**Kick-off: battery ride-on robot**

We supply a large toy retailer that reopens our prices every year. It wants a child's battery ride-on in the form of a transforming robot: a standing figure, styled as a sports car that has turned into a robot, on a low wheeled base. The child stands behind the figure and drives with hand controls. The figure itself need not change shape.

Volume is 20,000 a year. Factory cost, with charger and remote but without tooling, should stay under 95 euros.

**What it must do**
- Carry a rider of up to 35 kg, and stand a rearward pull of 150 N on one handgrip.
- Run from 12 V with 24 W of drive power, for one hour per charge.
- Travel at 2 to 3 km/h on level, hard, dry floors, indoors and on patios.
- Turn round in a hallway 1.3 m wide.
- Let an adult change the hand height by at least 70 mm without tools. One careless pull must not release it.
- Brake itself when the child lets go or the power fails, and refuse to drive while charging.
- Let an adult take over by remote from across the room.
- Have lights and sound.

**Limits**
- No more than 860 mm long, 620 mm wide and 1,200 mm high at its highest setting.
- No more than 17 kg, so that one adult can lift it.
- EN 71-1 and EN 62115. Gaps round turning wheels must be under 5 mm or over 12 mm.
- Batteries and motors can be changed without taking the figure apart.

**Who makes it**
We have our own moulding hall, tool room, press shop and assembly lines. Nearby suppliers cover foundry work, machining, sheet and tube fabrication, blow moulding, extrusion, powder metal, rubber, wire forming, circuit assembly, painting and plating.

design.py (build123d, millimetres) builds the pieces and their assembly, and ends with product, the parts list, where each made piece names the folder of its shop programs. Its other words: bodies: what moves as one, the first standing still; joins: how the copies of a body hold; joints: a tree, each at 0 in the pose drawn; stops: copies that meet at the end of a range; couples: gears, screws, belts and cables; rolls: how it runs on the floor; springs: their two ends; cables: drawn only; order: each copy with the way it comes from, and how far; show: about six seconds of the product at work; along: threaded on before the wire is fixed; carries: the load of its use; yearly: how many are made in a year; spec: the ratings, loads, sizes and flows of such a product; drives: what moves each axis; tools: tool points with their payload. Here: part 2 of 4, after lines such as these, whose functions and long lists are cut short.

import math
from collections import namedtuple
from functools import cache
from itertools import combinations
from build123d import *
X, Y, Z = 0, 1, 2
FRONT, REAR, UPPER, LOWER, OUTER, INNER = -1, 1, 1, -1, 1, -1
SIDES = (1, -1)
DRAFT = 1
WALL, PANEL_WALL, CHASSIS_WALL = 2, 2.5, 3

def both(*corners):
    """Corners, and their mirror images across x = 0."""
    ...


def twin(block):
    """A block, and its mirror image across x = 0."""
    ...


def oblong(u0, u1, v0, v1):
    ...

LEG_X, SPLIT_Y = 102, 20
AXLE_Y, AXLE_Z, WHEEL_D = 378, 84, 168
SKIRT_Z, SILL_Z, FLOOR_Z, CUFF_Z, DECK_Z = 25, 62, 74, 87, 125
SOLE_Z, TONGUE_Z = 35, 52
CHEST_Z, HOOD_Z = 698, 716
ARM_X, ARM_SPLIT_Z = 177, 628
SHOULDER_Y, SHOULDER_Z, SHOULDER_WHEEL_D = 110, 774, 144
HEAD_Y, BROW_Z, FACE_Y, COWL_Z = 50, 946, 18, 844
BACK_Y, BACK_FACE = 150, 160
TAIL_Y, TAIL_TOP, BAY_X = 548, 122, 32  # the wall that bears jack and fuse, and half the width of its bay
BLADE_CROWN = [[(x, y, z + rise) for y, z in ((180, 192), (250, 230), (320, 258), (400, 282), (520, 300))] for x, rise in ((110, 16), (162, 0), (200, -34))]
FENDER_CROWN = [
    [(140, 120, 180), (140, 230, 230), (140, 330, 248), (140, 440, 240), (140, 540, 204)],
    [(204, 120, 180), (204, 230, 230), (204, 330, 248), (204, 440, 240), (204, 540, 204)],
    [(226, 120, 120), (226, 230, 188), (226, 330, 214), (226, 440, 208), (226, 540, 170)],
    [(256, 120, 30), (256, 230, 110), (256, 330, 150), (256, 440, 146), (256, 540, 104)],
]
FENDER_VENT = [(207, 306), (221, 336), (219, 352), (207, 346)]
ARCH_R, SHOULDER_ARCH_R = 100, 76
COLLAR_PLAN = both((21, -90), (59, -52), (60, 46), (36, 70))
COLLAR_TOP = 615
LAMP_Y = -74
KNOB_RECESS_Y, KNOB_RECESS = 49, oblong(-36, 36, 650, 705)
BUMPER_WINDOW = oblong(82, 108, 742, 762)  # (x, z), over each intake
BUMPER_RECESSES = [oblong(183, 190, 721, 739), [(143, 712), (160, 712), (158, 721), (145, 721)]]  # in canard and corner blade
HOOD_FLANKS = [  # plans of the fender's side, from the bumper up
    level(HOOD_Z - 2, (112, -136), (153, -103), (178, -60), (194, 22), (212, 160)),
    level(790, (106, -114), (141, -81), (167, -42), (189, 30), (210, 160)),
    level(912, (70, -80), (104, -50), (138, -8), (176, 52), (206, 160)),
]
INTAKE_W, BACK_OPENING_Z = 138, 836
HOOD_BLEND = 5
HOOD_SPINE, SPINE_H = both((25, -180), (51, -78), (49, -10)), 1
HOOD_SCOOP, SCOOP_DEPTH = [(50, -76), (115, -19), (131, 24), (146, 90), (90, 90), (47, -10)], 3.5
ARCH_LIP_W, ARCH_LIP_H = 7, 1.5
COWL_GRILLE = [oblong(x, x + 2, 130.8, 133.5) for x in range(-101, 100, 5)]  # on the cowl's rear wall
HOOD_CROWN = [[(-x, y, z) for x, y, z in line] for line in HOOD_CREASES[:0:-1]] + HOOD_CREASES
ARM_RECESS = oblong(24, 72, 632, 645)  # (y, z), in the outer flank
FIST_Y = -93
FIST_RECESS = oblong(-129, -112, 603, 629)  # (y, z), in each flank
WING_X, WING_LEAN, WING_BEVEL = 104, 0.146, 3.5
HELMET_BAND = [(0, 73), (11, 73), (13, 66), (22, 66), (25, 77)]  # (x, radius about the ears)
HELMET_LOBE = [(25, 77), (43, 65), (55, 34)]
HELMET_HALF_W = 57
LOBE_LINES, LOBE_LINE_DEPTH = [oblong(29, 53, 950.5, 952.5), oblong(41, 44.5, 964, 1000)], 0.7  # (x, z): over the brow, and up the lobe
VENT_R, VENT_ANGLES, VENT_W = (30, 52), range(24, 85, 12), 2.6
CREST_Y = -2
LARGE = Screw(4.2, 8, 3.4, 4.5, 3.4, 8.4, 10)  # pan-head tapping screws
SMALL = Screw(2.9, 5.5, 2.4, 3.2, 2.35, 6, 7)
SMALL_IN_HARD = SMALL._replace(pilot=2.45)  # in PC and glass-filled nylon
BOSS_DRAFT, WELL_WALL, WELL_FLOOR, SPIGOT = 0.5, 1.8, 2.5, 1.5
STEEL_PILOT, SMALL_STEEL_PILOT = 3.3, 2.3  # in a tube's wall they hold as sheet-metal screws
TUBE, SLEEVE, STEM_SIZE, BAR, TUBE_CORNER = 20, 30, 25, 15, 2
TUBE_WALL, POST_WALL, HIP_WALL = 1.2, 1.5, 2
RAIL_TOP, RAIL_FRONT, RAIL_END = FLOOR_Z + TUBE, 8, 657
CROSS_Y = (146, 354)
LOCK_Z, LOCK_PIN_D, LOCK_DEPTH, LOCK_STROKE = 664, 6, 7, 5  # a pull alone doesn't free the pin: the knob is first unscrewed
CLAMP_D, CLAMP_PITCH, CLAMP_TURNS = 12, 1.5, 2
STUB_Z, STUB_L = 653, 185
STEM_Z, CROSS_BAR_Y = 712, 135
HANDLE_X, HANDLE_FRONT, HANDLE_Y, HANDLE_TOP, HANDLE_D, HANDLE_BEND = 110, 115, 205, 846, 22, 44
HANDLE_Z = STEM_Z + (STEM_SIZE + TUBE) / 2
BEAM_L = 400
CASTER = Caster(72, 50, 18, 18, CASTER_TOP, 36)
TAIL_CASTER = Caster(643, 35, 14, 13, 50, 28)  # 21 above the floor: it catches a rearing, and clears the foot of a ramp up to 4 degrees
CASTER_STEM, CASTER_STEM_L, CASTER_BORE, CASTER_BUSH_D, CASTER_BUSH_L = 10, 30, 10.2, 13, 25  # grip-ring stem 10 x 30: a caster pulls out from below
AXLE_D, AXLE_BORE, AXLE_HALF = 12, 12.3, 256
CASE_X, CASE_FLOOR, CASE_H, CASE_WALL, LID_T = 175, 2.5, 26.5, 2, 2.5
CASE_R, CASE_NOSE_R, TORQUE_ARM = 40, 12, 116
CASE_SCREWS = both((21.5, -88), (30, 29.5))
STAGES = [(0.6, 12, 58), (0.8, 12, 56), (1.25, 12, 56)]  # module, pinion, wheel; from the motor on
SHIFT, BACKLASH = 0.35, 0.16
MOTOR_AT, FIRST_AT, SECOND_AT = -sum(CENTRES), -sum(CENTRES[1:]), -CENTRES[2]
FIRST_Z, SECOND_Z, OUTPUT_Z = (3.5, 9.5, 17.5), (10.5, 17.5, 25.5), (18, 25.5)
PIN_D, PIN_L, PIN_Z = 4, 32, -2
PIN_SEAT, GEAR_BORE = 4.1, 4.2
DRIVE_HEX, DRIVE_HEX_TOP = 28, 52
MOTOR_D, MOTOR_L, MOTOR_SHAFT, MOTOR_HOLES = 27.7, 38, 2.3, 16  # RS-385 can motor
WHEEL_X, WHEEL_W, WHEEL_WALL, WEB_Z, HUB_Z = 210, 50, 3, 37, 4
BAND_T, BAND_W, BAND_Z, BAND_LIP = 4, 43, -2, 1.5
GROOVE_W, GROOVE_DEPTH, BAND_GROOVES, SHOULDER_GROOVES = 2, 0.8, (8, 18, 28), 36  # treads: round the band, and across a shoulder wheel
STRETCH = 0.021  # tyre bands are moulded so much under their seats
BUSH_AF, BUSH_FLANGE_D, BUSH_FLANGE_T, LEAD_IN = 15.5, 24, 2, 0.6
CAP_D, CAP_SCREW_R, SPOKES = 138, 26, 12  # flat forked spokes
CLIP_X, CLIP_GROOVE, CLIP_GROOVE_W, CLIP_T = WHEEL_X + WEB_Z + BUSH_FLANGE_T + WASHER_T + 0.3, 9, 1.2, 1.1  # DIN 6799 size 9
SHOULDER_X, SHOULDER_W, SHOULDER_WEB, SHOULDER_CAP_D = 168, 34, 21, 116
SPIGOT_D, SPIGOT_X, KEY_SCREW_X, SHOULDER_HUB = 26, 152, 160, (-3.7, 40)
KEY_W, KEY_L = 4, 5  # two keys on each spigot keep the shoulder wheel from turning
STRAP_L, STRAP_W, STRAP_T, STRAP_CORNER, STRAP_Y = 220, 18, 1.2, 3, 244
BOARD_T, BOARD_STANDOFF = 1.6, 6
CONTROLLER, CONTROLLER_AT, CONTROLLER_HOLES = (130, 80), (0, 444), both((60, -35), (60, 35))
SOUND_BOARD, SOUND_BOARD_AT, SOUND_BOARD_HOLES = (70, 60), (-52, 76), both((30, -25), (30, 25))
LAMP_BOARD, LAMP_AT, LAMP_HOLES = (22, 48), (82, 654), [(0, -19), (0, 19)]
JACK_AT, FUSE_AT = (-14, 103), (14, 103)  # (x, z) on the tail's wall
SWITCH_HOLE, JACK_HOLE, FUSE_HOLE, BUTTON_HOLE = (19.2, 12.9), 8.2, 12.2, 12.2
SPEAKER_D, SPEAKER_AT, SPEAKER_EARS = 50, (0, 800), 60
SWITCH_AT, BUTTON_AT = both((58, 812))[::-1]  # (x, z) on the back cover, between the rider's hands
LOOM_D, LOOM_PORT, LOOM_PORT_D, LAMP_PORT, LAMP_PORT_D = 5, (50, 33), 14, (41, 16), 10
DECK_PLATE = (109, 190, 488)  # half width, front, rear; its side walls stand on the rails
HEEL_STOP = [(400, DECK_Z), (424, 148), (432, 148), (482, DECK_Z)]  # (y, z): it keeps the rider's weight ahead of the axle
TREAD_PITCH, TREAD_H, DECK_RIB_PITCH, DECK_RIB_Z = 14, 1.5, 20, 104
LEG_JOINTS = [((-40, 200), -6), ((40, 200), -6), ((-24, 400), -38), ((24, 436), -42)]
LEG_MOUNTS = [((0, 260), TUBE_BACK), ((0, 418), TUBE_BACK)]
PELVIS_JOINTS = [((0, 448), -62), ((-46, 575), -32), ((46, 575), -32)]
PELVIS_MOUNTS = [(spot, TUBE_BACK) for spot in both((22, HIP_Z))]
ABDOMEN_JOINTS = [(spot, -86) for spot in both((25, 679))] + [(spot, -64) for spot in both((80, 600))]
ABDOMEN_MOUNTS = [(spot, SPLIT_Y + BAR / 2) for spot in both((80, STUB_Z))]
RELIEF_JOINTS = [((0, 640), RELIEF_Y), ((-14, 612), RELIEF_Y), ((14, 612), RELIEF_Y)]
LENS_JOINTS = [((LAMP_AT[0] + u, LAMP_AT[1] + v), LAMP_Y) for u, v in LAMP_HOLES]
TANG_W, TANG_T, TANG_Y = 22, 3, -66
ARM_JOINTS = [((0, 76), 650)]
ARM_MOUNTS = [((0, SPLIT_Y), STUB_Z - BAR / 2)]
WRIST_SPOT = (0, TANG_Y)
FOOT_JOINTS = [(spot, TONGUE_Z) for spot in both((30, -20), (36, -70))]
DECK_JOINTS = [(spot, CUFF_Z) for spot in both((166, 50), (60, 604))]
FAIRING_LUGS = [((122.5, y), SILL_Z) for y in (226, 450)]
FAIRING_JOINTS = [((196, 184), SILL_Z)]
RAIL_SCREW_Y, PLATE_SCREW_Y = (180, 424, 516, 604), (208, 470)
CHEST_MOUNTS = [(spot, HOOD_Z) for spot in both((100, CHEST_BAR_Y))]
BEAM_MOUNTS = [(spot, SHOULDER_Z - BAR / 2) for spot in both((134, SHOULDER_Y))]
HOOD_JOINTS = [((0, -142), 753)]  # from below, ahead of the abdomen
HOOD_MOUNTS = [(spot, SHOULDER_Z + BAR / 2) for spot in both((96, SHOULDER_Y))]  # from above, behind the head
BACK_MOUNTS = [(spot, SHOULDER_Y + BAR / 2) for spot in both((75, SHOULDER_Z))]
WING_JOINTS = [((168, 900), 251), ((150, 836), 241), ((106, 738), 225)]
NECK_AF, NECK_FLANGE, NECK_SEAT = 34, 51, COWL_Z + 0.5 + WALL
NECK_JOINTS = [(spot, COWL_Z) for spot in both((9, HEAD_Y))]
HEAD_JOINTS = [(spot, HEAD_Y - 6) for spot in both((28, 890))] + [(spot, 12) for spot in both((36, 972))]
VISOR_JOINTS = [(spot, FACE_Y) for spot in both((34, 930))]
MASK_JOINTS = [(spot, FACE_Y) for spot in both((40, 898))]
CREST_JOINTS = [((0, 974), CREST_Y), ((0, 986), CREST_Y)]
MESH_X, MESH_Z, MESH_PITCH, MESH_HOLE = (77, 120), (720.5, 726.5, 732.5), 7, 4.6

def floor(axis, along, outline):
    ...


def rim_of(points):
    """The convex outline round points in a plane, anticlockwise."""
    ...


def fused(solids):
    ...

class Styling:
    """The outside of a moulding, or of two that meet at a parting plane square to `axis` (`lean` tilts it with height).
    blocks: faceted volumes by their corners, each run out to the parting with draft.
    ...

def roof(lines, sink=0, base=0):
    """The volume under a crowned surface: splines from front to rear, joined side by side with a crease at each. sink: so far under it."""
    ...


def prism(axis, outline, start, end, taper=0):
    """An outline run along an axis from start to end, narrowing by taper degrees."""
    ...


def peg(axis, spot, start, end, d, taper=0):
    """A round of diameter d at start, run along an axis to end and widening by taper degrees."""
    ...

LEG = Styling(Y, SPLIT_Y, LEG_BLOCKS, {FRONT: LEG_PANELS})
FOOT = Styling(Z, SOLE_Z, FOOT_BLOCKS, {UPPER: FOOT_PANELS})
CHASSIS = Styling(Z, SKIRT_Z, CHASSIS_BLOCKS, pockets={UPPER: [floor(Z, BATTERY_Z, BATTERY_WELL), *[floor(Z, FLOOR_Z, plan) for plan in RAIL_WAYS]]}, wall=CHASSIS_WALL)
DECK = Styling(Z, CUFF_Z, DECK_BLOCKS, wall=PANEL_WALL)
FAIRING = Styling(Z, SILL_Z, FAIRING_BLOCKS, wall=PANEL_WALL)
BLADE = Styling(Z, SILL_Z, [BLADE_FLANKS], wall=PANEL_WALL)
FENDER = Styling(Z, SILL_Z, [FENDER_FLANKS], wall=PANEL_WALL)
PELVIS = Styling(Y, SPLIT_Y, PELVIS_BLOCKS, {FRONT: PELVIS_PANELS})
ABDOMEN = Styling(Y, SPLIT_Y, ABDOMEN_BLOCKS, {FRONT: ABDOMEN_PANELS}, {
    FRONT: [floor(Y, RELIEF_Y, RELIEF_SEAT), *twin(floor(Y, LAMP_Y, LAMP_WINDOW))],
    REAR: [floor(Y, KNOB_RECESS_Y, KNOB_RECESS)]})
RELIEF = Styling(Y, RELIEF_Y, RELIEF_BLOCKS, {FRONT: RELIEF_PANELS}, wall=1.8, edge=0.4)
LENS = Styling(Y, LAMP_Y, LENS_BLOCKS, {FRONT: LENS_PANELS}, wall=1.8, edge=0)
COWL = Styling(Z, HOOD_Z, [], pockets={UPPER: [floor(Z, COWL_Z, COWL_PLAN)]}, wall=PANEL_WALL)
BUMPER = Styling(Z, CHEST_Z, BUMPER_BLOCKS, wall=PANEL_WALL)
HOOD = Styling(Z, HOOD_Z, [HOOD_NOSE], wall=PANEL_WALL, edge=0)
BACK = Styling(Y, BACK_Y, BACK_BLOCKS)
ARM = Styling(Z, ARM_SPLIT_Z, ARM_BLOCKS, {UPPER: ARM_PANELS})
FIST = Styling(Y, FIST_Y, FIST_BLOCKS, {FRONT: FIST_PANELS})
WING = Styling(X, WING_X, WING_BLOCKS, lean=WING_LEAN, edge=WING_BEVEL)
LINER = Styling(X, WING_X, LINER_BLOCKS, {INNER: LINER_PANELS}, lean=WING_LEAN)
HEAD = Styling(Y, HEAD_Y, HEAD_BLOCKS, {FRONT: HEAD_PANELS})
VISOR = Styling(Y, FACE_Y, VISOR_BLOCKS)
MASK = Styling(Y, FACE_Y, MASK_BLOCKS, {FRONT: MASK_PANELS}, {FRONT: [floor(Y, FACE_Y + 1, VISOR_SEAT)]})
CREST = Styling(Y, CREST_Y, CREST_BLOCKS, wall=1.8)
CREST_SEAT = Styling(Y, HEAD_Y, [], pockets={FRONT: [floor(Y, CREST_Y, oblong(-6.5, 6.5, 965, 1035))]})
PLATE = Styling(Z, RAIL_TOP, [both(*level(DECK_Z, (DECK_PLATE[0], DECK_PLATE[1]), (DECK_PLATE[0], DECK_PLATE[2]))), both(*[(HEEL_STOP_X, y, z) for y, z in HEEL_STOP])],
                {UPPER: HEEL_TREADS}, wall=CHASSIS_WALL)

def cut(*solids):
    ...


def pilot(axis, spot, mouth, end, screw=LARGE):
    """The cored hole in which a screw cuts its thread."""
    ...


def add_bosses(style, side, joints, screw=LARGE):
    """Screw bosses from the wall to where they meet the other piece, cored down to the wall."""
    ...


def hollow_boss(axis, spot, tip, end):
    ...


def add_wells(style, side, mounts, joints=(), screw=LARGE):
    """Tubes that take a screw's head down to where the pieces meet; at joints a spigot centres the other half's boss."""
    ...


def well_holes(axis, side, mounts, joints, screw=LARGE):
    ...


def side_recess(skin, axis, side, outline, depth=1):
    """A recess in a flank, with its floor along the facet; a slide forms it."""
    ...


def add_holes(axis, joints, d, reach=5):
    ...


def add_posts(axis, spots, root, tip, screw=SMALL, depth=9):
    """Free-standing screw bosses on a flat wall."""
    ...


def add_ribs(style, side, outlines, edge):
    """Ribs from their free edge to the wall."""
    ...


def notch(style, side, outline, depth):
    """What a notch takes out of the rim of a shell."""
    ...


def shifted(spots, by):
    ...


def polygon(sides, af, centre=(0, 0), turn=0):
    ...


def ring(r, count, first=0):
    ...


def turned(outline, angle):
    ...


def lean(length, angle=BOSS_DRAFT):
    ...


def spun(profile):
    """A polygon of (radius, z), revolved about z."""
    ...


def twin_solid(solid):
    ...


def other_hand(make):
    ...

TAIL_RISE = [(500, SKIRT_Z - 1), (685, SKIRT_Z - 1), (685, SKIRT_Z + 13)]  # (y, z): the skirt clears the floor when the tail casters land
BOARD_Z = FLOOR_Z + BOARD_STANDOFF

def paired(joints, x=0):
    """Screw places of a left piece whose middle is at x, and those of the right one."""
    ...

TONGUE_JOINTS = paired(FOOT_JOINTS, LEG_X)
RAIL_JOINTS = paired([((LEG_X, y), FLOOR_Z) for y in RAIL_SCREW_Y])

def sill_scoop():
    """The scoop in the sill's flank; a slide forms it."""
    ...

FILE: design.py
def make_chassis():
    floor_under = FLOOR_Z - CHASSIS_WALL
    with BuildPart() as part:
        add(CHASSIS.shell(UPPER))
        add_ribs(CHASSIS, UPPER, [oblong(-230, 230, y - 0.8, y + 0.8) for y in (166, 196)] + [oblong(-160, 160, y - 0.8, y + 0.8) for y in (364, 394, 482, 588)], SILL_Z - 16)
        cut(prism(X, TAIL_RISE, -250, 250))
        add_posts(Z, shifted(CONTROLLER_HOLES, CONTROLLER_AT), FLOOR_Z - 1, BOARD_Z, depth=BOARD_Z - floor_under + 1)
        add_holes(Z, TONGUE_JOINTS + DECK_JOINTS + paired(FAIRING_JOINTS + FAIRING_LUGS) + RAIL_JOINTS, LARGE.clear)
        add_holes(Z, [(spot, FLOOR_Z) for spot in both((LEG_X, CASTER.y), (LEG_X, TAIL_CASTER.y))], CASTER_BUSH_D + 5)  # room for the bushes' welds
        cut(sill_scoop(), sill_scoop().mirror(Plane.YZ))
    return part.part


DRIVE_PASSAGE = (AXLE_Y - TORQUE_ARM - 14, AXLE_Y + 46, 106)  # front, rear, top


MAST_WAY = (22, 13, 28)  # half width, depth ahead and behind: the opening for a leg tube, its cheeks and the loom


def on_tail(spot, inset=0):
    """The place of a part on the tail's wall, which leans by its draft."""
    return Location((spot[0], TAIL_Y + lean(TAIL_TOP - spot[1], DRAFT), spot[1]), (DRAFT - 90, 0, 0)) * Pos(0, 0, -inset)


def tail_holes():
    """The holes for jack and fuse holder; a slide forms them."""
    return [peg(Y, spot, TAIL_Y - PANEL_WALL - 1, TAIL_Y + 2, d) for spot, d in ((JACK_AT, JACK_HOLE), (FUSE_AT, FUSE_HOLE))]


def make_deck_cover():
    (half, front, rear), (mast, ahead, behind) = DECK_PLATE, MAST_WAY
    toe_ribs, step_rib = range(front - 66, front, DECK_RIB_PITCH), rear + 11
    with BuildPart() as part:
        add(DECK.shell(UPPER))
        add_ribs(DECK, UPPER, [oblong(-130, 130, y - 0.9, y + 0.9) for y in (*toe_ribs, step_rib)], DECK_RIB_Z)  # under the toes, and the step behind the plate
        add_ribs(DECK, UPPER, [oblong(x - 0.9, x + 0.9, *span) for x in (LEG_X, -LEG_X) for span in ((toe_ribs[0] - 6, toe_ribs[-1] + 3), (step_rib - 6, TAIL_CASTER.y - 16))], RAIL_TOP)
        add_ribs(DECK, UPPER, [oblong(x - 0.9, x + 0.9, step_rib, TAIL_Y - 1) for x in (BAY_X - 4, 4 - BAY_X)], DECK_RIB_Z + 4)
        add_bosses(DECK, UPPER, DECK_JOINTS)
        cut(prism(Z, oblong(-half - 1.2, half + 1.2, front - 1.2, rear + 1.2), DECK_Z - 4, DECK_Z + 1, DRAFT))
        cut(*[prism(Z, oblong(x - mast, x + mast, SPLIT_Y - ahead, SPLIT_Y + behind), DECK_Z - 4, DECK_Z + 1, DRAFT) for x in (LEG_X, -LEG_X)])
        cut(notch(DECK, UPPER, oblong(-135, 135, *DRIVE_PASSAGE[:2]), DRIVE_PASSAGE[2] - CUFF_Z))
        cut(*tail_holes())
    return part.part


MIDDLE_RIB_Y = 350
PLATE_MOUNTS = [(spot, RAIL_TOP) for y in PLATE_SCREW_Y for spot in both((LEG_X, y))]


def treads():
    """The herringbone ribs that the rider stands on."""
    half, front, rear = *DECK_PLATE[:2], HEEL_STOP[0][0]
    field = prism(Z, oblong(3, half - 20, front + 6, rear - 3), DECK_Z - 1, DECK_Z + TREAD_H, 10)
    bars = [prism(Z, [(0, y), (half, y - 64), (half, y - 59), (0, y + 5)], DECK_Z - 1, DECK_Z + TREAD_H, 15) & field for y in range(front + 22, rear + 44, TREAD_PITCH)]
    return bars + [bar.mirror(Plane.YZ) for bar in bars]


def make_deck_plate():
    half, front, rear = DECK_PLATE
    with BuildPart() as part:
        add(PLATE.shell(UPPER))
        add(treads())
        stations = (*PLATE_SCREW_Y, *(MIDDLE_RIB_Y + k * DECK_RIB_PITCH for k in range(-6, 6)))
        add_ribs(PLATE, UPPER, [oblong(-half, half, y - 1.1, y + 1.1) for y in stations] + [oblong(-1.1, 1.1, front, rear)], DECK_RIB_Z)
        add_ribs(PLATE, UPPER, [oblong(-0.9, 0.9, CROSS_Y[1] - 10, CROSS_Y[1] + 10), oblong(-14, 14, MIDDLE_RIB_Y - 0.9, MIDDLE_RIB_Y + 0.9)], RAIL_TOP)  # stand on the cross member
        add_wells(PLATE, UPPER, PLATE_MOUNTS)
        cut(*[notch(PLATE, UPPER, oblong(-half - 5, half + 5, y - 12, y + 12), 9) for y in (STRAP_Y, AXLE_Y + 26)])  # strap and motor leads
        cut(*[notch(PLATE, UPPER, oblong(x - 8, x + 8, rear - 6, rear + 6), 6) for x, _ in both((BATTERY_TABS[0][0], 0))])  # battery leads
    return part.part


@cache
def fairing_skin():
    vent = prism(Z, FENDER_VENT, 200, 260, -DRAFT).cut(roof(FENDER_CROWN, 0.9))
    return fused([FAIRING.skin(UPPER), BLADE.skin(UPPER) & roof(BLADE_CROWN), FENDER.skin(UPPER) & roof(FENDER_CROWN)]).cut(vent)


def fairing_lugs():
    """Bosses on the inner wall, screwed from under the chassis: a fairing comes off by itself."""
    return [solid for (x, y), z in FAIRING_LUGS for solid in (peg(Z, (x, y), z + 12, z, LARGE.boss, BOSS_DRAFT), prism(Z, oblong(x, 131, y - 1.2, y + 1.2), z, z + 11, DRAFT))]


@cache
def make_left_fairing():
    with BuildPart() as part:
        add(fairing_skin())
        cut(fused([FAIRING.room(UPPER), BLADE.room(UPPER) & roof(BLADE_CROWN, PANEL_WALL), FENDER.room(UPPER) & roof(FENDER_CROWN, PANEL_WALL)]))
        add(fairing_lugs())
        add_bosses(FAIRING, UPPER, FAIRING_JOINTS)
        cut(*[pilot(Z, spot, z, z + 13) for spot, z in FAIRING_LUGS])
        cut(peg(X, (AXLE_Y, AXLE_Z), 222, 260, 2 * ARCH_R), prism(Z, oblong(222, 260, AXLE_Y - ARCH_R - 1, AXLE_Y + ARCH_R + 1), SILL_Z - 1, AXLE_Z + 14, 5))  # wheel arch
        cut(notch(FAIRING, UPPER, oblong(124, 140, *DRIVE_PASSAGE[:2]), DRIVE_PASSAGE[2] - SILL_Z))
    return part.part


def make_right_fairing():
    return other_hand(make_left_fairing)


def make_foot():
    with BuildPart() as part:
        add(FOOT.shell(UPPER))
        add_bosses(FOOT, UPPER, FOOT_JOINTS)
        cut(notch(FOOT, UPPER, oblong(-49, 49, -8, 10), TONGUE_Z - SOLE_Z + 0.3))
    return part.part


# ---------------------------------------------------------------- legs, pelvis and abdomen
def leg_half(side):
    with BuildPart() as part:
        add(LEG.shell(side))
        if side == FRONT:
            add_bosses(LEG, side, LEG_JOINTS)
        else:
            add_wells(LEG, side, LEG_MOUNTS, LEG_JOINTS)
        cut(notch(LEG, side, oblong(-MAST_WAY[0], MAST_WAY[0], 120, 134), MAST_WAY[1 if side == FRONT else 2]))
        cut(notch(LEG, side, oblong(-10.6, 10.6, 474, 490), 10.3 if side == FRONT else 18.3))  # tube and loom
    return part.part


@cache
def make_left_leg_front():
    return leg_half(FRONT)


@cache
def make_left_leg_rear():
    return leg_half(REAR)


def make_right_leg_front():
    return other_hand(make_left_leg_front)


def make_right_leg_rear():
    return other_hand(make_left_leg_rear)


def pelvis_half(side):
    with BuildPart() as part:
        add(PELVIS.shell(side))
        if side == FRONT:
            add_bosses(PELVIS, side, PELVIS_JOINTS)
        else:
            add_wells(PELVIS, side, PELVIS_MOUNTS, PELVIS_JOINTS)
        hips = [notch(PELVIS, side, oblong(x - 10.6, x + 10.6, 478, 490), 10.3 if side == FRONT else 22) for x in (LEG_X, -LEG_X)]
        cut(*hips, notch(PELVIS, side, oblong(-46, 46, COLLAR_TOP - 6, COLLAR_TOP + 6), 30))  # tubes, sleeve and loom
        cut(notch(PELVIS, side, oblong(-70, 70, COLLAR_TOP - 3, COLLAR_TOP + 6), BAR / 2 + 1.5))  # the arm stubs at the lowest height
    return part.part


def make_pelvis_front():
    return pelvis_half(FRONT)


def make_pelvis_rear():
    return pelvis_half(REAR)


def abdomen_half(side):
    collar = [(x, y) for x, y in COLLAR_PLAN if side * (y - SPLIT_Y) > 0] + both((62, SPLIT_Y), (62, SPLIT_Y - side))
    with BuildPart() as part:
        add(ABDOMEN.shell(side))
        if side == FRONT:
            add_bosses(ABDOMEN, side, ABDOMEN_JOINTS)
            add_holes(Y, RELIEF_JOINTS + paired(LENS_JOINTS), SMALL.clear)
            cut(*[prism(Y, oblong(x - 9, x + 9, LAMP_AT[1] - 14, LAMP_AT[1] + 14), LAMP_Y + 4, LAMP_Y - 1, DRAFT) for x in (LAMP_AT[0], -LAMP_AT[0])])  # lamps shine through
        else:
            add_wells(ABDOMEN, side, ABDOMEN_MOUNTS, ABDOMEN_JOINTS)
            add_holes(Y, [((0, LOCK_Z), KNOB_RECESS_Y)], CLAMP_D + 3)
        cut(prism(Z, rim_of([(x * 1.035, SPLIT_Y + (y - SPLIT_Y) * 1.03) for x, y in collar]), 555, 576))  # the collar slides in here
        arms = [notch(ABDOMEN, side, oblong(x - 8, x + 8, STUB_Z - 8, STUB_Z + 8), 8) for x in (118, -118)]
        cut(*arms, notch(ABDOMEN, side, oblong(-56, 56, 690, 704), SLEEVE / 2 + 1.5 if side == FRONT else 21))
    return part.part


def make_abdomen_front():
    return abdomen_half(FRONT)


def make_abdomen_rear():
    return abdomen_half(REAR)


def make_relief_plate():
    with BuildPart() as part:
        add(RELIEF.shell(FRONT))
        add_bosses(RELIEF, FRONT, RELIEF_JOINTS, SMALL)
    return part.part


@cache
def make_left_lens():
    with BuildPart() as part:
        add(LENS.shell(FRONT))
        add_bosses(LENS, FRONT, LENS_JOINTS, SMALL_IN_HARD)
    return part.part


def make_right_lens():
    return other_hand(make_left_lens)


# ---------------------------------------------------------------- arms
SADDLE_RIBS, SADDLE_L = (-18, -9, 0, 9, 18), 68  # they straddle the stub, and take a push on the fist


def arm_recess():
    return side_recess(ARM.skin(UPPER), X, OUTER, ARM_RECESS, 0.9)


def arm_half(side):
    stub_under, stub_top = STUB_Z - BAR / 2, STUB_Z + BAR / 2
    with BuildPart() as part:
        add(ARM.shell(side))
        if side == UPPER:
            add_bosses(ARM, side, ARM_JOINTS + [(WRIST_SPOT, ARM_SPLIT_Z + TANG_T / 2)])
            add_ribs(ARM, side, [oblong(x - 0.7, x + 0.7, SPLIT_Y - SADDLE_L / 2, SPLIT_Y + SADDLE_L / 2) for x in SADDLE_RIBS], stub_under + 0.5)
            cut(prism(Z, oblong(-20, 20, SPLIT_Y - 7.8, SPLIT_Y + 7.8), stub_under, stub_top + 0.2, BOSS_DRAFT))
            cut(notch(ARM, side, oblong(-40, -20, SPLIT_Y - 8.3, SPLIT_Y + 8.3), stub_top + 0.3 - ARM_SPLIT_Z), arm_recess())
        else:
            add_wells(ARM, side, ARM_MOUNTS + [(WRIST_SPOT, ARM_SPLIT_Z - TANG_T / 2)], ARM_JOINTS)
        cut(notch(ARM, side, oblong(-TANG_W / 2 - 0.5, TANG_W / 2 + 0.5, FIST_Y - 2, FIST_Y + 6), TANG_T / 2 + 0.3))
    return part.part


@cache
def make_left_forearm_top():
    return arm_half(UPPER)


@cache
def make_left_forearm_bottom():
    return arm_half(LOWER)


def make_right_forearm_top():
    return other_hand(make_left_forearm_top)


def make_right_forearm_bottom():
    return other_hand(make_left_forearm_bottom)


def fist_recesses():
    return [side_recess(FIST.skin(FRONT), X, side, FIST_RECESS, 0.8) for side in SIDES]


def make_fist():
    with BuildPart() as part:
        add(FIST.shell(FRONT))
        cut(*fist_recesses())
        tang = oblong(-TANG_W / 2, TANG_W / 2, ARM_SPLIT_Z - TANG_T / 2 + 0.1, ARM_SPLIT_Z + TANG_T / 2 - 0.1)
        add(FIST.rooted(FRONT, [prism(Y, tang, TANG_Y + 9, FIST_Y - 60, -BOSS_DRAFT)]))
        add_holes(Z, [(WRIST_SPOT, ARM_SPLIT_Z)], LARGE.clear)
    return part.part


ARM_COLLAR_X, ARM_COLLAR_L = 123.4, 20.7
ARM_COLLAR = Styling(X, 0, [[(ARM_COLLAR_L, y, z) for y, z in both((22, -20), (22, 8), (14, 14), (14, -28))]])


def make_arm_collar():
    with BuildPart() as part:
        add(ARM_COLLAR.shell(OUTER))
        add(prism(X, polygon(4, BAR + 3.6), ARM_COLLAR_L - 1, 2, BOSS_DRAFT))  # guides it on the stub
        cut(prism(X, polygon(4, BAR + 0.4), ARM_COLLAR_L, 1, -BOSS_DRAFT))
    return part.part


# ---------------------------------------------------------------- chest
SOUND_BOARD_Z = HOOD_Z + BOARD_STANDOFF


def towers():
    """Hollow columns on the bumper that carry the hood's nose and reach the shoulder beam."""
    return [peg(Z, spot, top, HOOD_Z - 1, LARGE.well + 2 * WELL_WALL, DRAFT) for spot, top in HOOD_JOINTS + BEAM_MOUNTS]


def mesh_pins():
    """The honeycomb of the left intake and the window over it; a slide forms them."""
    spots = [(x, z) for row, z in enumerate(MESH_Z) for x in (MESH_X[0] + (k + row % 2 / 2) * MESH_PITCH for k in range((MESH_X[1] - MESH_X[0]) // MESH_PITCH + 1))]
    wall_y = lambda x: -130 + (x - 52) / 2
    return [prism(Y, polygon(6, MESH_HOLE + 0.4, (x, z)), wall_y(x) - 4, wall_y(x) + 9, 2) for x, z in spots] + [prism(Y, BUMPER_WINDOW, -102, -76, 2)]


def bumper_recesses():
    return [recess for outline in BUMPER_RECESSES for recess in twin_solid(side_recess(BUMPER.skin(UPPER), Y, FRONT, outline))]


def make_bumper():
    with BuildPart() as part:
        add(BUMPER.shell(UPPER))
        add(towers())
        cut(*[peg(Z, spot, top - WELL_FLOOR, CHEST_Z, LARGE.well, DRAFT) for spot, top in HOOD_JOINTS + BEAM_MOUNTS])
        add_holes(Z, HOOD_JOINTS + BEAM_MOUNTS + CHEST_MOUNTS, LARGE.clear)
        add_posts(Z, shifted(SOUND_BOARD_HOLES, SOUND_BOARD_AT), HOOD_Z - 1, SOUND_BOARD_Z, depth=BOARD_STANDOFF + 4)
        cut(prism(Z, oblong(-SLEEVE / 2 - 1.5, SLEEVE / 2 + 1.5, SPLIT_Y - SLEEVE / 2 - 1.5, 200), CHEST_Z - 1, HOOD_Z + 1, DRAFT))  # slides on past the sleeve
        add_holes(Z, [(LOOM_PORT, HOOD_Z)], LOOM_PORT_D)
        add_holes(Z, [(spot, HOOD_Z) for spot in both(LAMP_PORT)], LAMP_PORT_D)
        cut(*[pin for left in mesh_pins() for pin in twin_solid(left)], *bumper_recesses())
    return part.part


def flanks(inset=0):
    """The volume between the two fenders' sides."""
    sections = []
    for plan in HOOD_FLANKS:
        normals = [(Vector(plan[min(k + 1, len(plan) - 1)]) - Vector(plan[max(k - 1, 0)])).cross(Vector(0, 0, 1)).normalized() for k in range(len(plan))]
        left = [Vector(point) - normal * inset for point, normal in zip(plan, normals)]
        right = [Vector(-p.X, p.Y, p.Z) for p in reversed(left)]
        side = lambda points: Edge.make_spline(points, parameters=list(range(len(points))))
        sections.append(Wire([side(left), Edge.make_line(left[-1], right[0]), side(right), *Wire.make_polygon([right[-1], (0, -230, plan[0][Z]), left[0]], close=False).edges()]))
    return Solid.make_loft(sections)


def shoulder_arches(wider=0):
    """The openings for the shoulder wheels, which run down to the hood's rim."""
    r = SHOULDER_ARCH_R + wider
    return [*twin_solid(peg(X, (SHOULDER_Y, SHOULDER_Z), 140, 230, 2 * r)), *twin_solid(prism(Z, oblong(140, 230, SHOULDER_Y - r - 1, BACK_Y + 10), HOOD_Z - 1, SHOULDER_Z + 10, DRAFT))]


def hood_scoops(wall=0):
    """The two scoops in the bonnet, or the walls under them."""
    plan = Wire.make_polygon(floor(Z, 0, HOOD_SCOOP))
    outline = [(v.X, v.Y) for v in (plan.offset_2d(wall, Kind.INTERSECTION) if wall else plan).vertices()]
    return fused(twin_solid(prism(Z, outline, 780, 920, -DRAFT))).cut(roof(HOOD_CROWN, SCOOP_DEPTH + wall, 580))


@cache
def hood_skin():
    body = (HOOD.skin(UPPER) & flanks() & roof(HOOD_CROWN, 0, 600)).solid()
    ridges = [e for e in body.edges() if abs(e.center().X) > INTAKE_W and all(f.geom_type != GeomType.PLANE for f in body.faces() if e in f.edges())]
    spine = HOOD.skin(UPPER) & prism(Z, HOOD_SPINE, 870, HOOD_Z + 10, -DRAFT) & roof(HOOD_CROWN, -SPINE_H, 600)
    lips = fused(shoulder_arches(ARCH_LIP_W)) & HOOD.skin(UPPER) & flanks(-ARCH_LIP_H)
    grille = [prism(Z, outline, COWL_Z - 1, COWL_Z + 16, DRAFT) for outline in COWL_GRILLE]
    return fused([fused([body.fillet(HOOD_BLEND, ridges), spine, lips]).cut(hood_scoops()).cut(*COWL.recesses(UPPER)), *grille])


COWL_RIB_H = 22
COWL_RIBS = [*twin(oblong(19.3, 20.7, -28, 128)), *[oblong(-88, 88, y - 0.7, y + 0.7) for y in (HEAD_Y - 14, HEAD_Y + 14)]]

@cache
def hood_room():
    """The hollow, with the openings for intake, back and shoulder wheels, less the boss, the screw wells and the ribs under the neck."""
    intake = prism(Z, oblong(-INTAKE_W, INTAKE_W, -200, -40), HOOD_Z - 1, 900, DRAFT)
    opening = prism(Z, oblong(-150, 150, BACK_Y - 10, BACK_Y + 10), HOOD_Z - 1, BACK_OPENING_Z, DRAFT)
    bosses = [hollow_boss(Z, spot, tip, tip + 30) for spot, tip in HOOD_JOINTS] + [peg(Z, spot, z, COWL_Z - 1, LARGE.well + 2 * WELL_WALL, BOSS_DRAFT) for spot, z in HOOD_MOUNTS]
    ribs = [prism(Z, outline, COWL_Z - COWL_RIB_H, COWL_Z - 1, -BOSS_DRAFT) for outline in COWL_RIBS]
    hollow = fused([HOOD.room(UPPER) & flanks(1.1 * PANEL_WALL), intake, opening, *shoulder_arches()]) & roof(HOOD_CROWN, PANEL_WALL, 590)
    return hollow.cut(hood_scoops(PANEL_WALL)).cut(*COWL.backs(UPPER), *bosses).cut(fused(ribs))


def make_hood():
    with BuildPart() as part:
        add(hood_skin())
        cut(hood_room())
        cut(*well_holes(Z, UPPER, HOOD_MOUNTS, []))
        add_holes(Z, NECK_JOINTS, LARGE.clear)
    return part.part


SPEAKER_POSTS = shifted(both((SPEAKER_EARS / 2, 0)), SPEAKER_AT)
SPEAKER_Y = BACK_FACE - WALL - 8


def make_back_cover():
    with BuildPart() as part:
        add(BACK.shell(REAR))
        add_wells(BACK, REAR, BACK_MOUNTS)
        add_posts(Y, SPEAKER_POSTS, BACK_FACE - 1, SPEAKER_Y, depth=9)
        add_holes(Y, [(spot, BACK_FACE) for spot in shifted([(0, 0), *ring(7, 6), *ring(14, 12), *ring(21, 18)], SPEAKER_AT)], 3.5)
        add_holes(Y, [(BUTTON_AT, BACK_FACE)], BUTTON_HOLE)
        cut(prism(Y, shifted(oblong(-SWITCH_HOLE[0] / 2, SWITCH_HOLE[0] / 2, -SWITCH_HOLE[1] / 2, SWITCH_HOLE[1] / 2), SWITCH_AT), BACK_FACE - 4, BACK_FACE + 1))
        for x, z in both((HANDLE_X, HANDLE_Z)):  # it drops over the handlebars
            cut(notch(BACK, REAR, oblong(x - HANDLE_D / 2 - 1.5, x + HANDLE_D / 2 + 1.5, 710, z + HANDLE_D / 2 + 1.5), BACK_FACE - BACK_Y + 2))
    return part.part


@cache
def make_left_wing():
    with BuildPart() as part:
        add(WING.shell(OUTER))
        add_bosses(WING, OUTER, WING_JOINTS, SMALL)
    return part.part


def make_right_wing():
    return other_hand(make_left_wing)


SHOULDER = (SHOULDER_Y, SHOULDER_Z)


WING_RAKE, WING_RIB_H, WING_HUB_D = 71, 18, SPIGOT_D + 4.5
THRUST_X = SHOULDER_X + SHOULDER_HUB[1] + 0.3
WING_RIBS = [*[oblong(-27, 120, v - 0.8, v + 0.8) for v in (-10, 0, 10)], *[oblong(u - 0.8, u + 0.8, -30, 16) for u in (-10, 10)]]


def wing_seam(z):
    return WING_X + WING_LEAN * z


def spigot():
    """Carries the wing on the shoulder beam, and the shoulder wheel, which two keys keep from turning."""
    reach = WING_HUB_D / 2 - 0.5
    keys = prism(X, oblong(SHOULDER_Y - KEY_W / 2, SHOULDER_Y + KEY_W / 2, SHOULDER_Z - reach, SHOULDER_Z + reach), THRUST_X - KEY_L, THRUST_X + 1, -BOSS_DRAFT)
    nose = peg(X, SHOULDER, SPIGOT_X - LEAD_IN, SPIGOT_X, SPIGOT_D - 2 * LEAD_IN, 45)
    return fused([nose, peg(X, SHOULDER, SPIGOT_X, THRUST_X + 1, SPIGOT_D, BOSS_DRAFT), peg(X, SHOULDER, THRUST_X, THRUST_X + 5.5, WING_HUB_D, BOSS_DRAFT), keys])


def beam_socket():
    """Square, so that the wing can't turn on the beam."""
    return prism(X, polygon(4, BAR + 0.3, SHOULDER), BEAM_L / 2 + 0.3, SPIGOT_X - 1, -BOSS_DRAFT)


def wing_ribs():
    """They stand into the wing's hollow, and lead a push on its tip into the spigot."""
    tops = [[(wing_seam(z) + WING_RIB_H, y, z) for y, z in shifted(turned(rib, WING_RAKE), SHOULDER)] for rib in WING_RIBS]
    return Styling(X, WING_X - 14, tops, lean=WING_LEAN, edge=0).skin(OUTER)


@cache
def make_left_wing_liner():
    hub = peg(X, SHOULDER, wing_seam(SHOULDER_Z) + WING_RIB_H + 3, THRUST_X, WING_HUB_D - 1.2, BOSS_DRAFT)
    with BuildPart() as part:
        add(LINER.shell(INNER))
        add(LINER.rooted(INNER, [wing_ribs(), hub]))
        add(spigot())
        cut(beam_socket(), peg(X, SHOULDER, BEAM_L / 2 + 3, 245, SPIGOT_D - 5, BOSS_DRAFT), peg(X, SHOULDER, wing_seam(SHOULDER_Z) - 2, 245, SPIGOT_D - 1.5, BOSS_DRAFT))
        add_wells(LINER, INNER, WING_JOINTS, screw=SMALL)
        cut(peg(Z, (KEY_SCREW_X, SHOULDER_Y), SHOULDER_Z, SHOULDER_Z + 20, LARGE.clear))
    return part.part


def make_right_wing_liner():
    return other_hand(make_left_wing_liner)


# ---------------------------------------------------------------- head
def dome(side, inset=0):
    """A quarter of the helmet's crown, turned about the ears: a band, two grooves and two lobes."""
    (_, crown), (band, _), (groove_in, groove), (groove_out, _), (lobe, peak) = HELMET_BAND
    (mid_x, mid_r), (side_x, side_r) = HELMET_LOBE[1:]
    half = [(band - 0.8 * inset, crown - inset), (groove_in - 0.8 * inset, groove - inset), (groove_out + 0.8 * inset, groove - inset), (lobe + 0.8 * inset, peak - 1.1 * inset)]
    arc = [half[-1], (mid_x - 0.7 * inset, mid_r - 0.7 * inset), (side_x - inset, side_r)]
    edges = [Edge.make_line((-half[0][0], half[0][1]), half[0]), Edge.make_line((inset - HELMET_HALF_W, 0), (HELMET_HALF_W - inset, 0))]
    for hand in SIDES:
        flip = lambda points: [(hand * x, r) for x, r in points]
        edges += [*Wire.make_polygon(flip(half), close=False).edges(), Edge.make_three_point_arc(*flip(arc)), Edge.make_line(*flip([arc[-1], (HELMET_HALF_W - inset, 0)]))]
    crown = Solid.revolve(Face(Wire(edges)).rotate(Axis.X, 90), 100, Axis((0, 0, 0), (-side, 0, 0)))
    return crown.split(Plane((0, 0, inset), z_dir=(0, -side * math.tan(math.radians(DRAFT)), 1))).translate((0, HEAD_Y, BROW_Z))


@cache
def helmet_skin(side):
    skin = fused([dome(side), HEAD.skin(side)])
    if side == REAR:
        return skin
    lines = fused([prism(Y, outline, HEAD_Y - 1, -40, -DRAFT) for line in LOBE_LINES for outline in twin(line)]).cut(dome(side, LOBE_LINE_DEPTH))
    return skin.cut(*CREST_SEAT.recesses(side)).cut(lines)


def vents():
    """The fan of slots in the helmet's left side; a slide forms them."""
    slots = [shifted(turned(oblong(*VENT_R, -VENT_W / 2, VENT_W / 2), 180 - angle), (HEAD_Y, BROW_Z)) for angle in VENT_ANGLES]
    return [prism(X, slot, 46, 70, -DRAFT) for slot in slots]


def helmet_half(side):
    room = fused([dome(side, WALL), HEAD.room(side)])
    with BuildPart() as part:
        add(helmet_skin(side))
        if side == FRONT:
            cut(room.cut(*CREST_SEAT.backs(side), *[hollow_boss(Y, spot, tip, -40) for spot, tip in HEAD_JOINTS]))
            add_holes(Y, VISOR_JOINTS + MASK_JOINTS + CREST_JOINTS, SMALL.clear)
            cut(*[slot for vent in vents() for slot in twin_solid(vent)])
        else:
            cut(room)
            add(fused([peg(Y, spot, meet - SPIGOT, 140, LARGE.well + 2 * WELL_WALL, BOSS_DRAFT) for spot, meet in HEAD_JOINTS]) & fused([dome(side, WALL / 2),
                HEAD.skin(side), prism(Y, oblong(-50, 50, 870, 990), 0, HEAD_Y + 5)]))
            cut(*well_holes(Y, side, [], HEAD_JOINTS))
        cut(prism(Z, polygon(8, NECK_AF + 0.6, (0, HEAD_Y)), COWL_Z - 1, NECK_SEAT + 1))
    return part.part


def make_helmet_front():
    return helmet_half(FRONT)


def make_helmet_rear():
    return helmet_half(REAR)


def make_mask():
    with BuildPart() as part:
        add(MASK.shell(FRONT))
        add_bosses(MASK, FRONT, MASK_JOINTS, SMALL)
    return part.part


def make_visor():
    with BuildPart() as part:
        add(VISOR.shell(FRONT))
        add_bosses(VISOR, FRONT, VISOR_JOINTS, SMALL)
    return part.part


def make_crest():
    with BuildPart() as part:
        add(CREST.shell(FRONT))
        add_ribs(CREST, FRONT, [oblong(-6, 6, z - 3.2, z + 3.2) for (_, z), _ in CREST_JOINTS], CREST_Y)
        add_bosses(CREST, FRONT, CREST_JOINTS, SMALL)
    return part.part


def make_neck_plate():
    """Lies inside the neck; two screws from under the hood draw it down, and clamp the helmet."""
    with BuildPart() as part:
        add(prism(Z, polygon(8, NECK_FLANGE, (0, HEAD_Y)), NECK_SEAT, NECK_SEAT + PANEL_WALL, DRAFT))
        add(prism(Z, polygon(8, NECK_AF, (0, HEAD_Y)), NECK_SEAT, COWL_Z + 0.1, DRAFT).cut(prism(Z, polygon(8, NECK_AF - 4, (0, HEAD_Y)), COWL_Z, NECK_SEAT, DRAFT)))
        add([peg(Z, spot, COWL_Z + 20, COWL_Z + 0.1, LARGE.boss, BOSS_DRAFT) for spot, _ in NECK_JOINTS])
        ribs = [oblong(-23, 23, HEAD_Y - 1, HEAD_Y + 1), *[oblong(x - 1, x + 1, HEAD_Y - 23, HEAD_Y + 23) for (x, _), _ in NECK_JOINTS]]
        add([prism(Z, rib, NECK_SEAT + 1, COWL_Z + 19, BOSS_DRAFT) for rib in ribs])
        cut(*[pilot(Z, spot, z, z + 21) for spot, z in NECK_JOINTS])
    return part.part

# ---------------------------------------------------------------- gearmotor: z runs outward along the axle
def gear_outline(module, count, shift):
    """Involute teeth of 20 degrees. A pinion (positive shift) has a tooth toward +y, a wheel a gap toward -y."""
    pressure, pitch_r = math.radians(20), module * count / 2
    base_r, root_r, tip_r = pitch_r * math.cos(pressure), pitch_r + module * (shift - 1.25), pitch_r + module * (shift + 1)
    involute = lambda angle: math.tan(angle) - angle
    half = lambda r: (math.pi / 2 + 2 * shift * math.tan(pressure) - BACKLASH / 2) / count + involute(pressure) - involute(math.acos(min(base_r / r, 1)))
    at = lambda r, angle: (r * math.cos(angle), r * math.sin(angle))
    foot, step = max(base_r, root_r), 2 * math.pi / count
    arcs = [(0, 0.15, 0.35), (0.35, 0.7, 1)] if shift > 0 else [(0, 0.5, 1)]
    flank = [[foot + (tip_r - foot) * f for f in arc] for arc in arcs]
    edges = []
    for k in range(count):
        middle = (math.pi / 2 if shift > 0 else (step - math.pi) / 2) + k * step
        for hand in SIDES:
            edges += [Edge.make_three_point_arc(*(at(r, middle + hand * half(r)) for r in radii)) for radii in flank]
            if foot > root_r:
                edges.append(Edge.make_line(at(root_r, middle + hand * half(foot)), at(foot, middle + hand * half(foot))))
        edges.append(Edge.make_three_point_arc(*(at(tip_r, middle + f * half(tip_r)) for f in (-1, 0, 1))))
        edges.append(Edge.make_three_point_arc(*(at(root_r, middle + a) for a in (half(foot), step / 2, step - half(foot)))))
    return Face(Wire(edges))


def add_teeth(module, count, shift, start, end):
    extrude(gear_outline(module, count, shift).translate((0, 0, start)), end - start, dir=(0, 0, 1))


def core_wheel(module, count, hub_r, start, web):
    """Cores a gear wheel out between hub and rim, up to its web."""
    rim_r = module * (count / 2 - SHIFT - 1.25) - 2
    cut(spun([(hub_r, start), (rim_r, start), (rim_r - 0.15, web), (hub_r + 0.15, web)]))


PINION_Z, PINION_W, PINION_BORE = 3, 6.8, 2.28


def make_motor_pinion():
    module, count, _ = STAGES[0]
    with BuildPart() as part:
        add_teeth(module, count, SHIFT, 0, PINION_W)
        cut(peg(Z, (0, 0), 0, PINION_W, PINION_BORE))
    return part.part


def compound_gear(stage, heights):
    (module, _, wheel), (next_module, pinion, _), (start, step, end) = STAGES[stage], STAGES[stage + 1], heights
    with BuildPart() as part:
        add_teeth(module, wheel, -SHIFT, start, step)
        add_teeth(next_module, pinion, SHIFT, step, end)
        core_wheel(module, wheel, 4.6, start, step - 2.2)
        cut(spun([(0, start), (GEAR_BORE / 2 + lean(step - start), start), (GEAR_BORE / 2, step), (GEAR_BORE / 2 + lean(end - step), end), (0, end)]))
    return part.part


def make_first_gear():
    return compound_gear(0, FIRST_Z)


def make_second_gear():
    return compound_gear(1, SECOND_Z)


HUB_D = 17.5


def make_output_gear():
    (module, _, count), (start, end) = STAGES[2], OUTPUT_Z
    hub_start, hub_end, bore_r = CASE_FLOOR + 0.3, WHEEL_X + HUB_Z - CASE_X - 0.3, AXLE_BORE / 2
    with BuildPart() as part:
        add_teeth(module, count, -SHIFT, start, end)
        core_wheel(module, count, 1, start, end - 2.5)
        add([prism(Z, turned(oblong(6, 32, -0.9, 0.9), angle), end - 1, start, DRAFT) for angle in range(30, 360, 60)])
        add(prism(Z, polygon(6, DRIVE_HEX), end, DRIVE_HEX_TOP, BOSS_DRAFT))
        cut(prism(Z, polygon(6, DRIVE_HEX - 5), end, DRIVE_HEX_TOP + 1, -BOSS_DRAFT))
        add(spun([(0, hub_start), (HUB_D / 2 - lean(end - hub_start), hub_start), (HUB_D / 2, end), (HUB_D / 2 - lean(hub_end - end), hub_end), (0, hub_end)]))
        cut(spun([(0, hub_start), (bore_r + lean(end - hub_start), hub_start), (bore_r, end), (bore_r + lean(hub_end - end), hub_end), (0, hub_end)]))
    return part.part


def case_outline(inset, z):
    """The pear-shaped plan of the gear case."""
    sine = (CASE_R - CASE_NOSE_R) / TORQUE_ARM
    touch = lambda r, y, hand: (hand * r * math.sqrt(1 - sine ** 2), y - r * sine, z)
    big, small = CASE_R - inset, CASE_NOSE_R - inset
    return Wire([Edge.make_three_point_arc(touch(big, 0, 1), (0, big, z), touch(big, 0, -1)), Edge.make_line(touch(big, 0, -1), touch(small, -TORQUE_ARM, -1)),
                 Edge.make_three_point_arc(touch(small, -TORQUE_ARM, -1), (0, -TORQUE_ARM - small, z), touch(small, -TORQUE_ARM, 1)),
                 Edge.make_line(touch(small, -TORQUE_ARM, 1), touch(big, 0, 1))])


def case_body(inset, start, end):
    """The plan run from start to end, with draft."""
    return Solid.make_loft([case_outline(inset, start), case_outline(inset + lean(abs(end - start), DRAFT), end)], ruled=True)


RAIL_FACE = LEG_X + TUBE / 2 - CASE_X
GEAR_PINS = [(0, FIRST_AT), (0, SECOND_AT)]
MOTOR_SCREWS = both((MOTOR_HOLES / 2, MOTOR_AT))
TORQUE_SPOT = (0, -TORQUE_ARM)


def case_skin():
    columns = [peg(Z, spot, CASE_H, CASE_H - 14, SMALL.boss + 0.4, -BOSS_DRAFT) for spot in CASE_SCREWS]
    return fused([case_body(0, CASE_H, 0), *columns])


def make_gear_case():
    with BuildPart() as part:
        add(case_skin())
        cut(case_body(CASE_WALL, CASE_H, CASE_FLOOR))
        add(peg(Z, (0, 0), RAIL_FACE + 0.3, 1, HUB_D, BOSS_DRAFT))  # spacer to the rail
        add(peg(Z, TORQUE_SPOT, RAIL_FACE, 1, LARGE.well + 2 * WELL_WALL, BOSS_DRAFT))  # torque arm
        add([peg(Z, spot, start - 0.3, 1, 8, BOSS_DRAFT) for spot, start in zip(GEAR_PINS, (FIRST_Z[0], SECOND_Z[0]))])
        add([peg(Z, spot, PIN_Z - 2, 1, 8, BOSS_DRAFT) for spot in GEAR_PINS])
        cut(*[peg(Z, spot, PIN_Z, 12, PIN_SEAT, BOSS_DRAFT) for spot in GEAR_PINS])
        cut(peg(Z, (0, 0), CASE_FLOOR, RAIL_FACE - 1, AXLE_BORE, BOSS_DRAFT))
        cut(peg(Z, TORQUE_SPOT, RAIL_FACE + WELL_FLOOR, CASE_FLOOR + 1, LARGE.well, BOSS_DRAFT))
        add_holes(Z, [(TORQUE_SPOT, RAIL_FACE)], LARGE.clear)
        add_holes(Z, [((0, MOTOR_AT), 0)], 10.1)
        add_holes(Z, [(spot, 0) for spot in MOTOR_SCREWS], 2.8)
        cut(*[pilot(Z, spot, CASE_H, CASE_H - 12, SMALL_IN_HARD) for spot in CASE_SCREWS])
    return part.part


def make_gear_case_lid():
    top = CASE_H + LID_T
    with BuildPart() as part:
        add(case_body(0, CASE_H, top))
        add([peg(Z, spot, CASE_H, top, SMALL.boss + 1, -DRAFT) for spot in CASE_SCREWS])
        add(case_body(CASE_WALL + 0.2, CASE_H, CASE_H - 2).cut(case_body(CASE_WALL + 1.4, CASE_H - 2, CASE_H)))  # lip that laps the case
        add([peg(Z, spot, end + 0.3, CASE_H + 1, 8, BOSS_DRAFT) for spot, end in zip(GEAR_PINS, (FIRST_Z[2], SECOND_Z[2]))])
        add([peg(Z, spot, PIN_Z + PIN_L + 2, CASE_H + 1, 8, BOSS_DRAFT) for spot in GEAR_PINS])
        add(peg(Z, (0, 0), OUTPUT_Z[1] + 0.3, CASE_H + 1, DRIVE_HEX + 10, DRAFT))
        cut(*[peg(Z, spot, PIN_Z + PIN_L + 0.2, 16, PIN_SEAT, BOSS_DRAFT) for spot in GEAR_PINS])
        cut(peg(Z, (0, 0), top, CASE_H - 2, DRIVE_HEX + 5.6, DRAFT))
        add_holes(Z, [(TORQUE_SPOT, CASE_H)], LARGE.well)
        add_holes(Z, [(spot, CASE_H) for spot in CASE_SCREWS], SMALL.clear)
    return part.part


# ---------------------------------------------------------------- wheels; z runs outward
def add_drum(r, width, web, cap_d):
    """Tread, rounded shoulder, the dish for the cap and the web; open toward the inside."""
    dish, wall = cap_d / 2 + 0.8, WHEEL_WALL
    with BuildSketch(Plane.XZ, mode=Mode.PRIVATE) as section:
        with BuildLine():
            Polyline((0, web), (dish, web), (dish + 0.4, width), (r - 8, width))
            RadiusArc((r - 8, width), (r - lean(width - 9), width - 9), 9)
            Polyline((r - lean(width - 9), width - 9), (r, 0), (r - wall, 0), (r - wall - lean(width - 9), width - 9))
            RadiusArc((r - wall - lean(width - 9), width - 9), (dish + wall, width - wall), -7)
            Polyline((dish + wall, width - wall), (dish + wall - 0.4, web - wall), (0, web - wall), (0, web))
        make_face()
    revolve(section.sketch.faces(), Axis.Z)


CAP_POSTS, CAP_SEAT = ring(CAP_SCREW_R, 3, 90), 13
DRUM_R = WHEEL_D / 2 - BAND_T
BAND_BORE_R = (DRUM_R - lean(BAND_W)) * (1 - STRETCH)


def bush_seat():
    return prism(Z, polygon(6, BUSH_AF + 0.15), WEB_Z, HUB_Z, BOSS_DRAFT)


def make_wheel_bush():
    """The wheel's bearing: a flanged hexagon that turns with the wheel on the fixed axle."""
    top, middle, bore_r = WEB_Z + BUSH_FLANGE_T, (HUB_Z + WEB_Z) / 2, AXLE_D / 2 + 0.1
    with BuildPart() as part:
        add(peg(Z, (0, 0), WEB_Z, top, BUSH_FLANGE_D, -DRAFT))
        add(prism(Z, polygon(6, BUSH_AF), WEB_Z, HUB_Z, BOSS_DRAFT))
        cut(spun([(0, HUB_Z), (bore_r + lean(middle - HUB_Z), HUB_Z), (bore_r, middle), (bore_r + lean(top - middle), top), (0, top)]))
    return part.part


def wheel_rib():
    """From the hub out to the tread, and up into the shoulder."""
    dish, tread = CAP_D / 2 + 2, DRUM_R - WHEEL_WALL / 2
    web = prism(Z, oblong(DRIVE_HEX / 2 + 2, DRUM_R, -1.1, 1.1), WHEEL_W, 10, BOSS_DRAFT)
    return web & prism(Y, [(0, 0), (tread, 0), (tread, WHEEL_W - 7), (dish + 1.5, WHEEL_W - 1.5), (dish, WHEEL_W - 1.5), (dish, WEB_Z - 1), (0, WEB_Z - 1)], -2, 2)


def make_wheel():
    with BuildPart() as part:
        add_drum(DRUM_R, WHEEL_W, WEB_Z, CAP_D)
        add([wheel_rib().rotate(Axis.Z, angle) for angle in range(15, 360, 30)])
        add(prism(Z, polygon(6, DRIVE_HEX + 5), 0, WEB_Z - 1, -BOSS_DRAFT))
        cut(prism(Z, polygon(6, DRIVE_HEX + 0.25), 0, WEB_Z - WHEEL_WALL, BOSS_DRAFT))  # takes the output gear's hexagon
        cut(prism(Z, polygon(6, DRIVE_HEX + 0.25 + 2 * LEAD_IN), 0, 3 * LEAD_IN, 20))
        add(peg(Z, (0, 0), HUB_Z, WEB_Z - 1, BUSH_AF + 6, BOSS_DRAFT))
        cut(bush_seat())
        add_posts(Z, CAP_POSTS, WEB_Z - 1, WEB_Z + CAP_SEAT, depth=CAP_SEAT + 1)
    return part.part


def band_grooves():
    """The tread; two slides form it."""
    return [spun([(WHEEL_D / 2 - GROOVE_DEPTH, z), (WHEEL_D / 2 + GROOVE_DEPTH, z - GROOVE_W), (WHEEL_D / 2 + GROOVE_DEPTH, z + GROOVE_W)]) for z in BAND_GROOVES]


def make_tyre_band():
    """Stretched on the drum; its lip lies behind the inner rim, so that it can't walk off."""
    start, end = BAND_Z, BAND_Z + BAND_W
    with BuildPart() as part:
        add(spun([(BAND_BORE_R - BAND_LIP, start), (WHEEL_D / 2, start), (WHEEL_D / 2, end - 5), (WHEEL_D / 2 - 2.5, end),
                  (BAND_BORE_R, end), (BAND_BORE_R, 0), (BAND_BORE_R - BAND_LIP, 0)]))
        cut(*band_grooves())
    return part.part


def cap_skin(d, dome):
    r = d / 2
    middle = [(19, CAP_SEAT + 2), (16, CAP_SEAT + 6), (0, CAP_SEAT + 7)] if dome else [(0, CAP_SEAT + 2)]
    return spun([(0, 0), (r + 0.3, 0), (r, CAP_SEAT + 2), (r - 1.2, CAP_SEAT + 3.4), (r - 3.5, CAP_SEAT + 3.4), (r - 5, CAP_SEAT + 2), *middle])


def cap(d, dome):
    """A plated wheel trim with forked spokes; it stands on the wheel's web."""
    r, pitch = d / 2, 360 / SPOKES
    ray = lambda radius, share: turned([(radius, 0)], share * pitch)[0]
    between = [ray(32, -0.2), ray(32, 0.2), ray(0.66 * r, 0.25), ray(r - 8, 0.07), ray(r - 8, -0.07), ray(0.66 * r, -0.25)]
    fork = [ray(0.75 * r, 0.5), ray(r - 8, 0.67), ray(r - 8, 0.33)]
    with BuildPart() as part:
        add(cap_skin(d, dome))
        middle = [(18, CAP_SEAT), (15, CAP_SEAT + 4), (0, CAP_SEAT + 5)] if dome else [(0, CAP_SEAT)]
        cut(spun([(0, 0), (r - 1.7, 0), (r - 2, CAP_SEAT), *middle]))
        cut(*[prism(Z, turned(window, k * pitch), CAP_SEAT - 0.1, CAP_SEAT + 2.1, 3) for window in (between, fork) for k in range(SPOKES)])
        add_holes(Z, [(spot, CAP_SEAT) for spot in CAP_POSTS], SMALL.clear)
        if not dome:
            add_holes(Z, [((0, 0), CAP_SEAT)], SPIGOT_D + 7.5)
    return part.part


def make_wheel_cap():
    return cap(CAP_D, True)


def make_shoulder_cap():
    return cap(SHOULDER_CAP_D, False)


def make_shoulder_wheel():
    with BuildPart() as part:
        add_drum(SHOULDER_WHEEL_D / 2, SHOULDER_W, SHOULDER_WEB, SHOULDER_CAP_D)
        groove = prism(Z, oblong(SHOULDER_WHEEL_D / 2 - GROOVE_DEPTH, SHOULDER_WHEEL_D / 2 + 1, -GROOVE_W / 2, GROOVE_W / 2), 4, SHOULDER_W, -BOSS_DRAFT)
        cut(*[groove.rotate(Axis.Z, (k + 0.5) * 360 / SHOULDER_GROOVES) for k in range(SHOULDER_GROOVES)])
        add([peg(Z, (0, 0), end, SHOULDER_WEB - 1, SPIGOT_D + 5.6, BOSS_DRAFT) for end in SHOULDER_HUB])
        cut(peg(Z, (0, 0), *SHOULDER_HUB, SPIGOT_D + 0.6, BOSS_DRAFT))
        cut(prism(Z, oblong(-17, 17, -KEY_W / 2 - 0.2, KEY_W / 2 + 0.2), SHOULDER_HUB[1] - KEY_L - 0.5, SHOULDER_HUB[1] + 1, -BOSS_DRAFT))  # takes the spigot's keys
        add_posts(Z, CAP_POSTS, SHOULDER_WEB - 1, SHOULDER_WEB + CAP_SEAT, depth=CAP_SEAT + 1)
    return part.part


AXLE_CHAMFER = 0.8


def make_axle():
    with BuildPart() as part:
        Cylinder(AXLE_D / 2, 2 * AXLE_HALF)
        chamfer(part.edges().filter_by(GeomType.CIRCLE), AXLE_CHAMFER)
        for side in SIDES:
            start, end = side * CLIP_X, side * (CLIP_X + CLIP_GROOVE_W)
            cut(spun([(CLIP_GROOVE / 2, start), (AXLE_D, start), (AXLE_D, end), (CLIP_GROOVE / 2, end)]))
    return part.part


# ---------------------------------------------------------------- steel frame
# A tube runs along its axis from 0; a hole is (place along it, axis of the hole, diameter, the wall that it is drilled from or 0 for both).
# bore: a round tube is drilled out to it after welding.
Tube = namedtuple("Tube", "axis size wall length holes round bore corner", defaults=((), False, None, TUBE_CORNER))
STEM_Y, RISER_Z = SPLIT_Y + SLEEVE / 2, STEM_Z + STEM_SIZE / 2
RAIL = Tube(Y, TUBE, POST_WALL, RAIL_END - RAIL_FRONT, [(y - RAIL_FRONT, *hole) for y, *hole in [
    *((caster.y, Z, CASTER_BUSH_D + 0.2, 0) for caster in (CASTER, TAIL_CASTER)), (AXLE_Y, X, AXLE_BORE, 0), (AXLE_Y - TORQUE_ARM, X, STEEL_PILOT, 0),
    *((y, Z, STEEL_PILOT, -1) for y in RAIL_SCREW_Y), *((y, Z, STEEL_PILOT, 1) for y in (*PLATE_SCREW_Y, STRAP_Y))]])
CASTER_BUSH = Tube(Z, CASTER_BUSH_D, POST_WALL, CASTER_BUSH_L, round=True, bore=CASTER_BORE)  # the stem's ring springs out over its upper end
VENT_AT = 20  # tubes that welding shuts at both ends are vented
CROSS_MEMBER = Tube(X, TUBE, TUBE_WALL, 2 * LEG_X - TUBE, [(VENT_AT, Z, STEEL_PILOT, -1)])
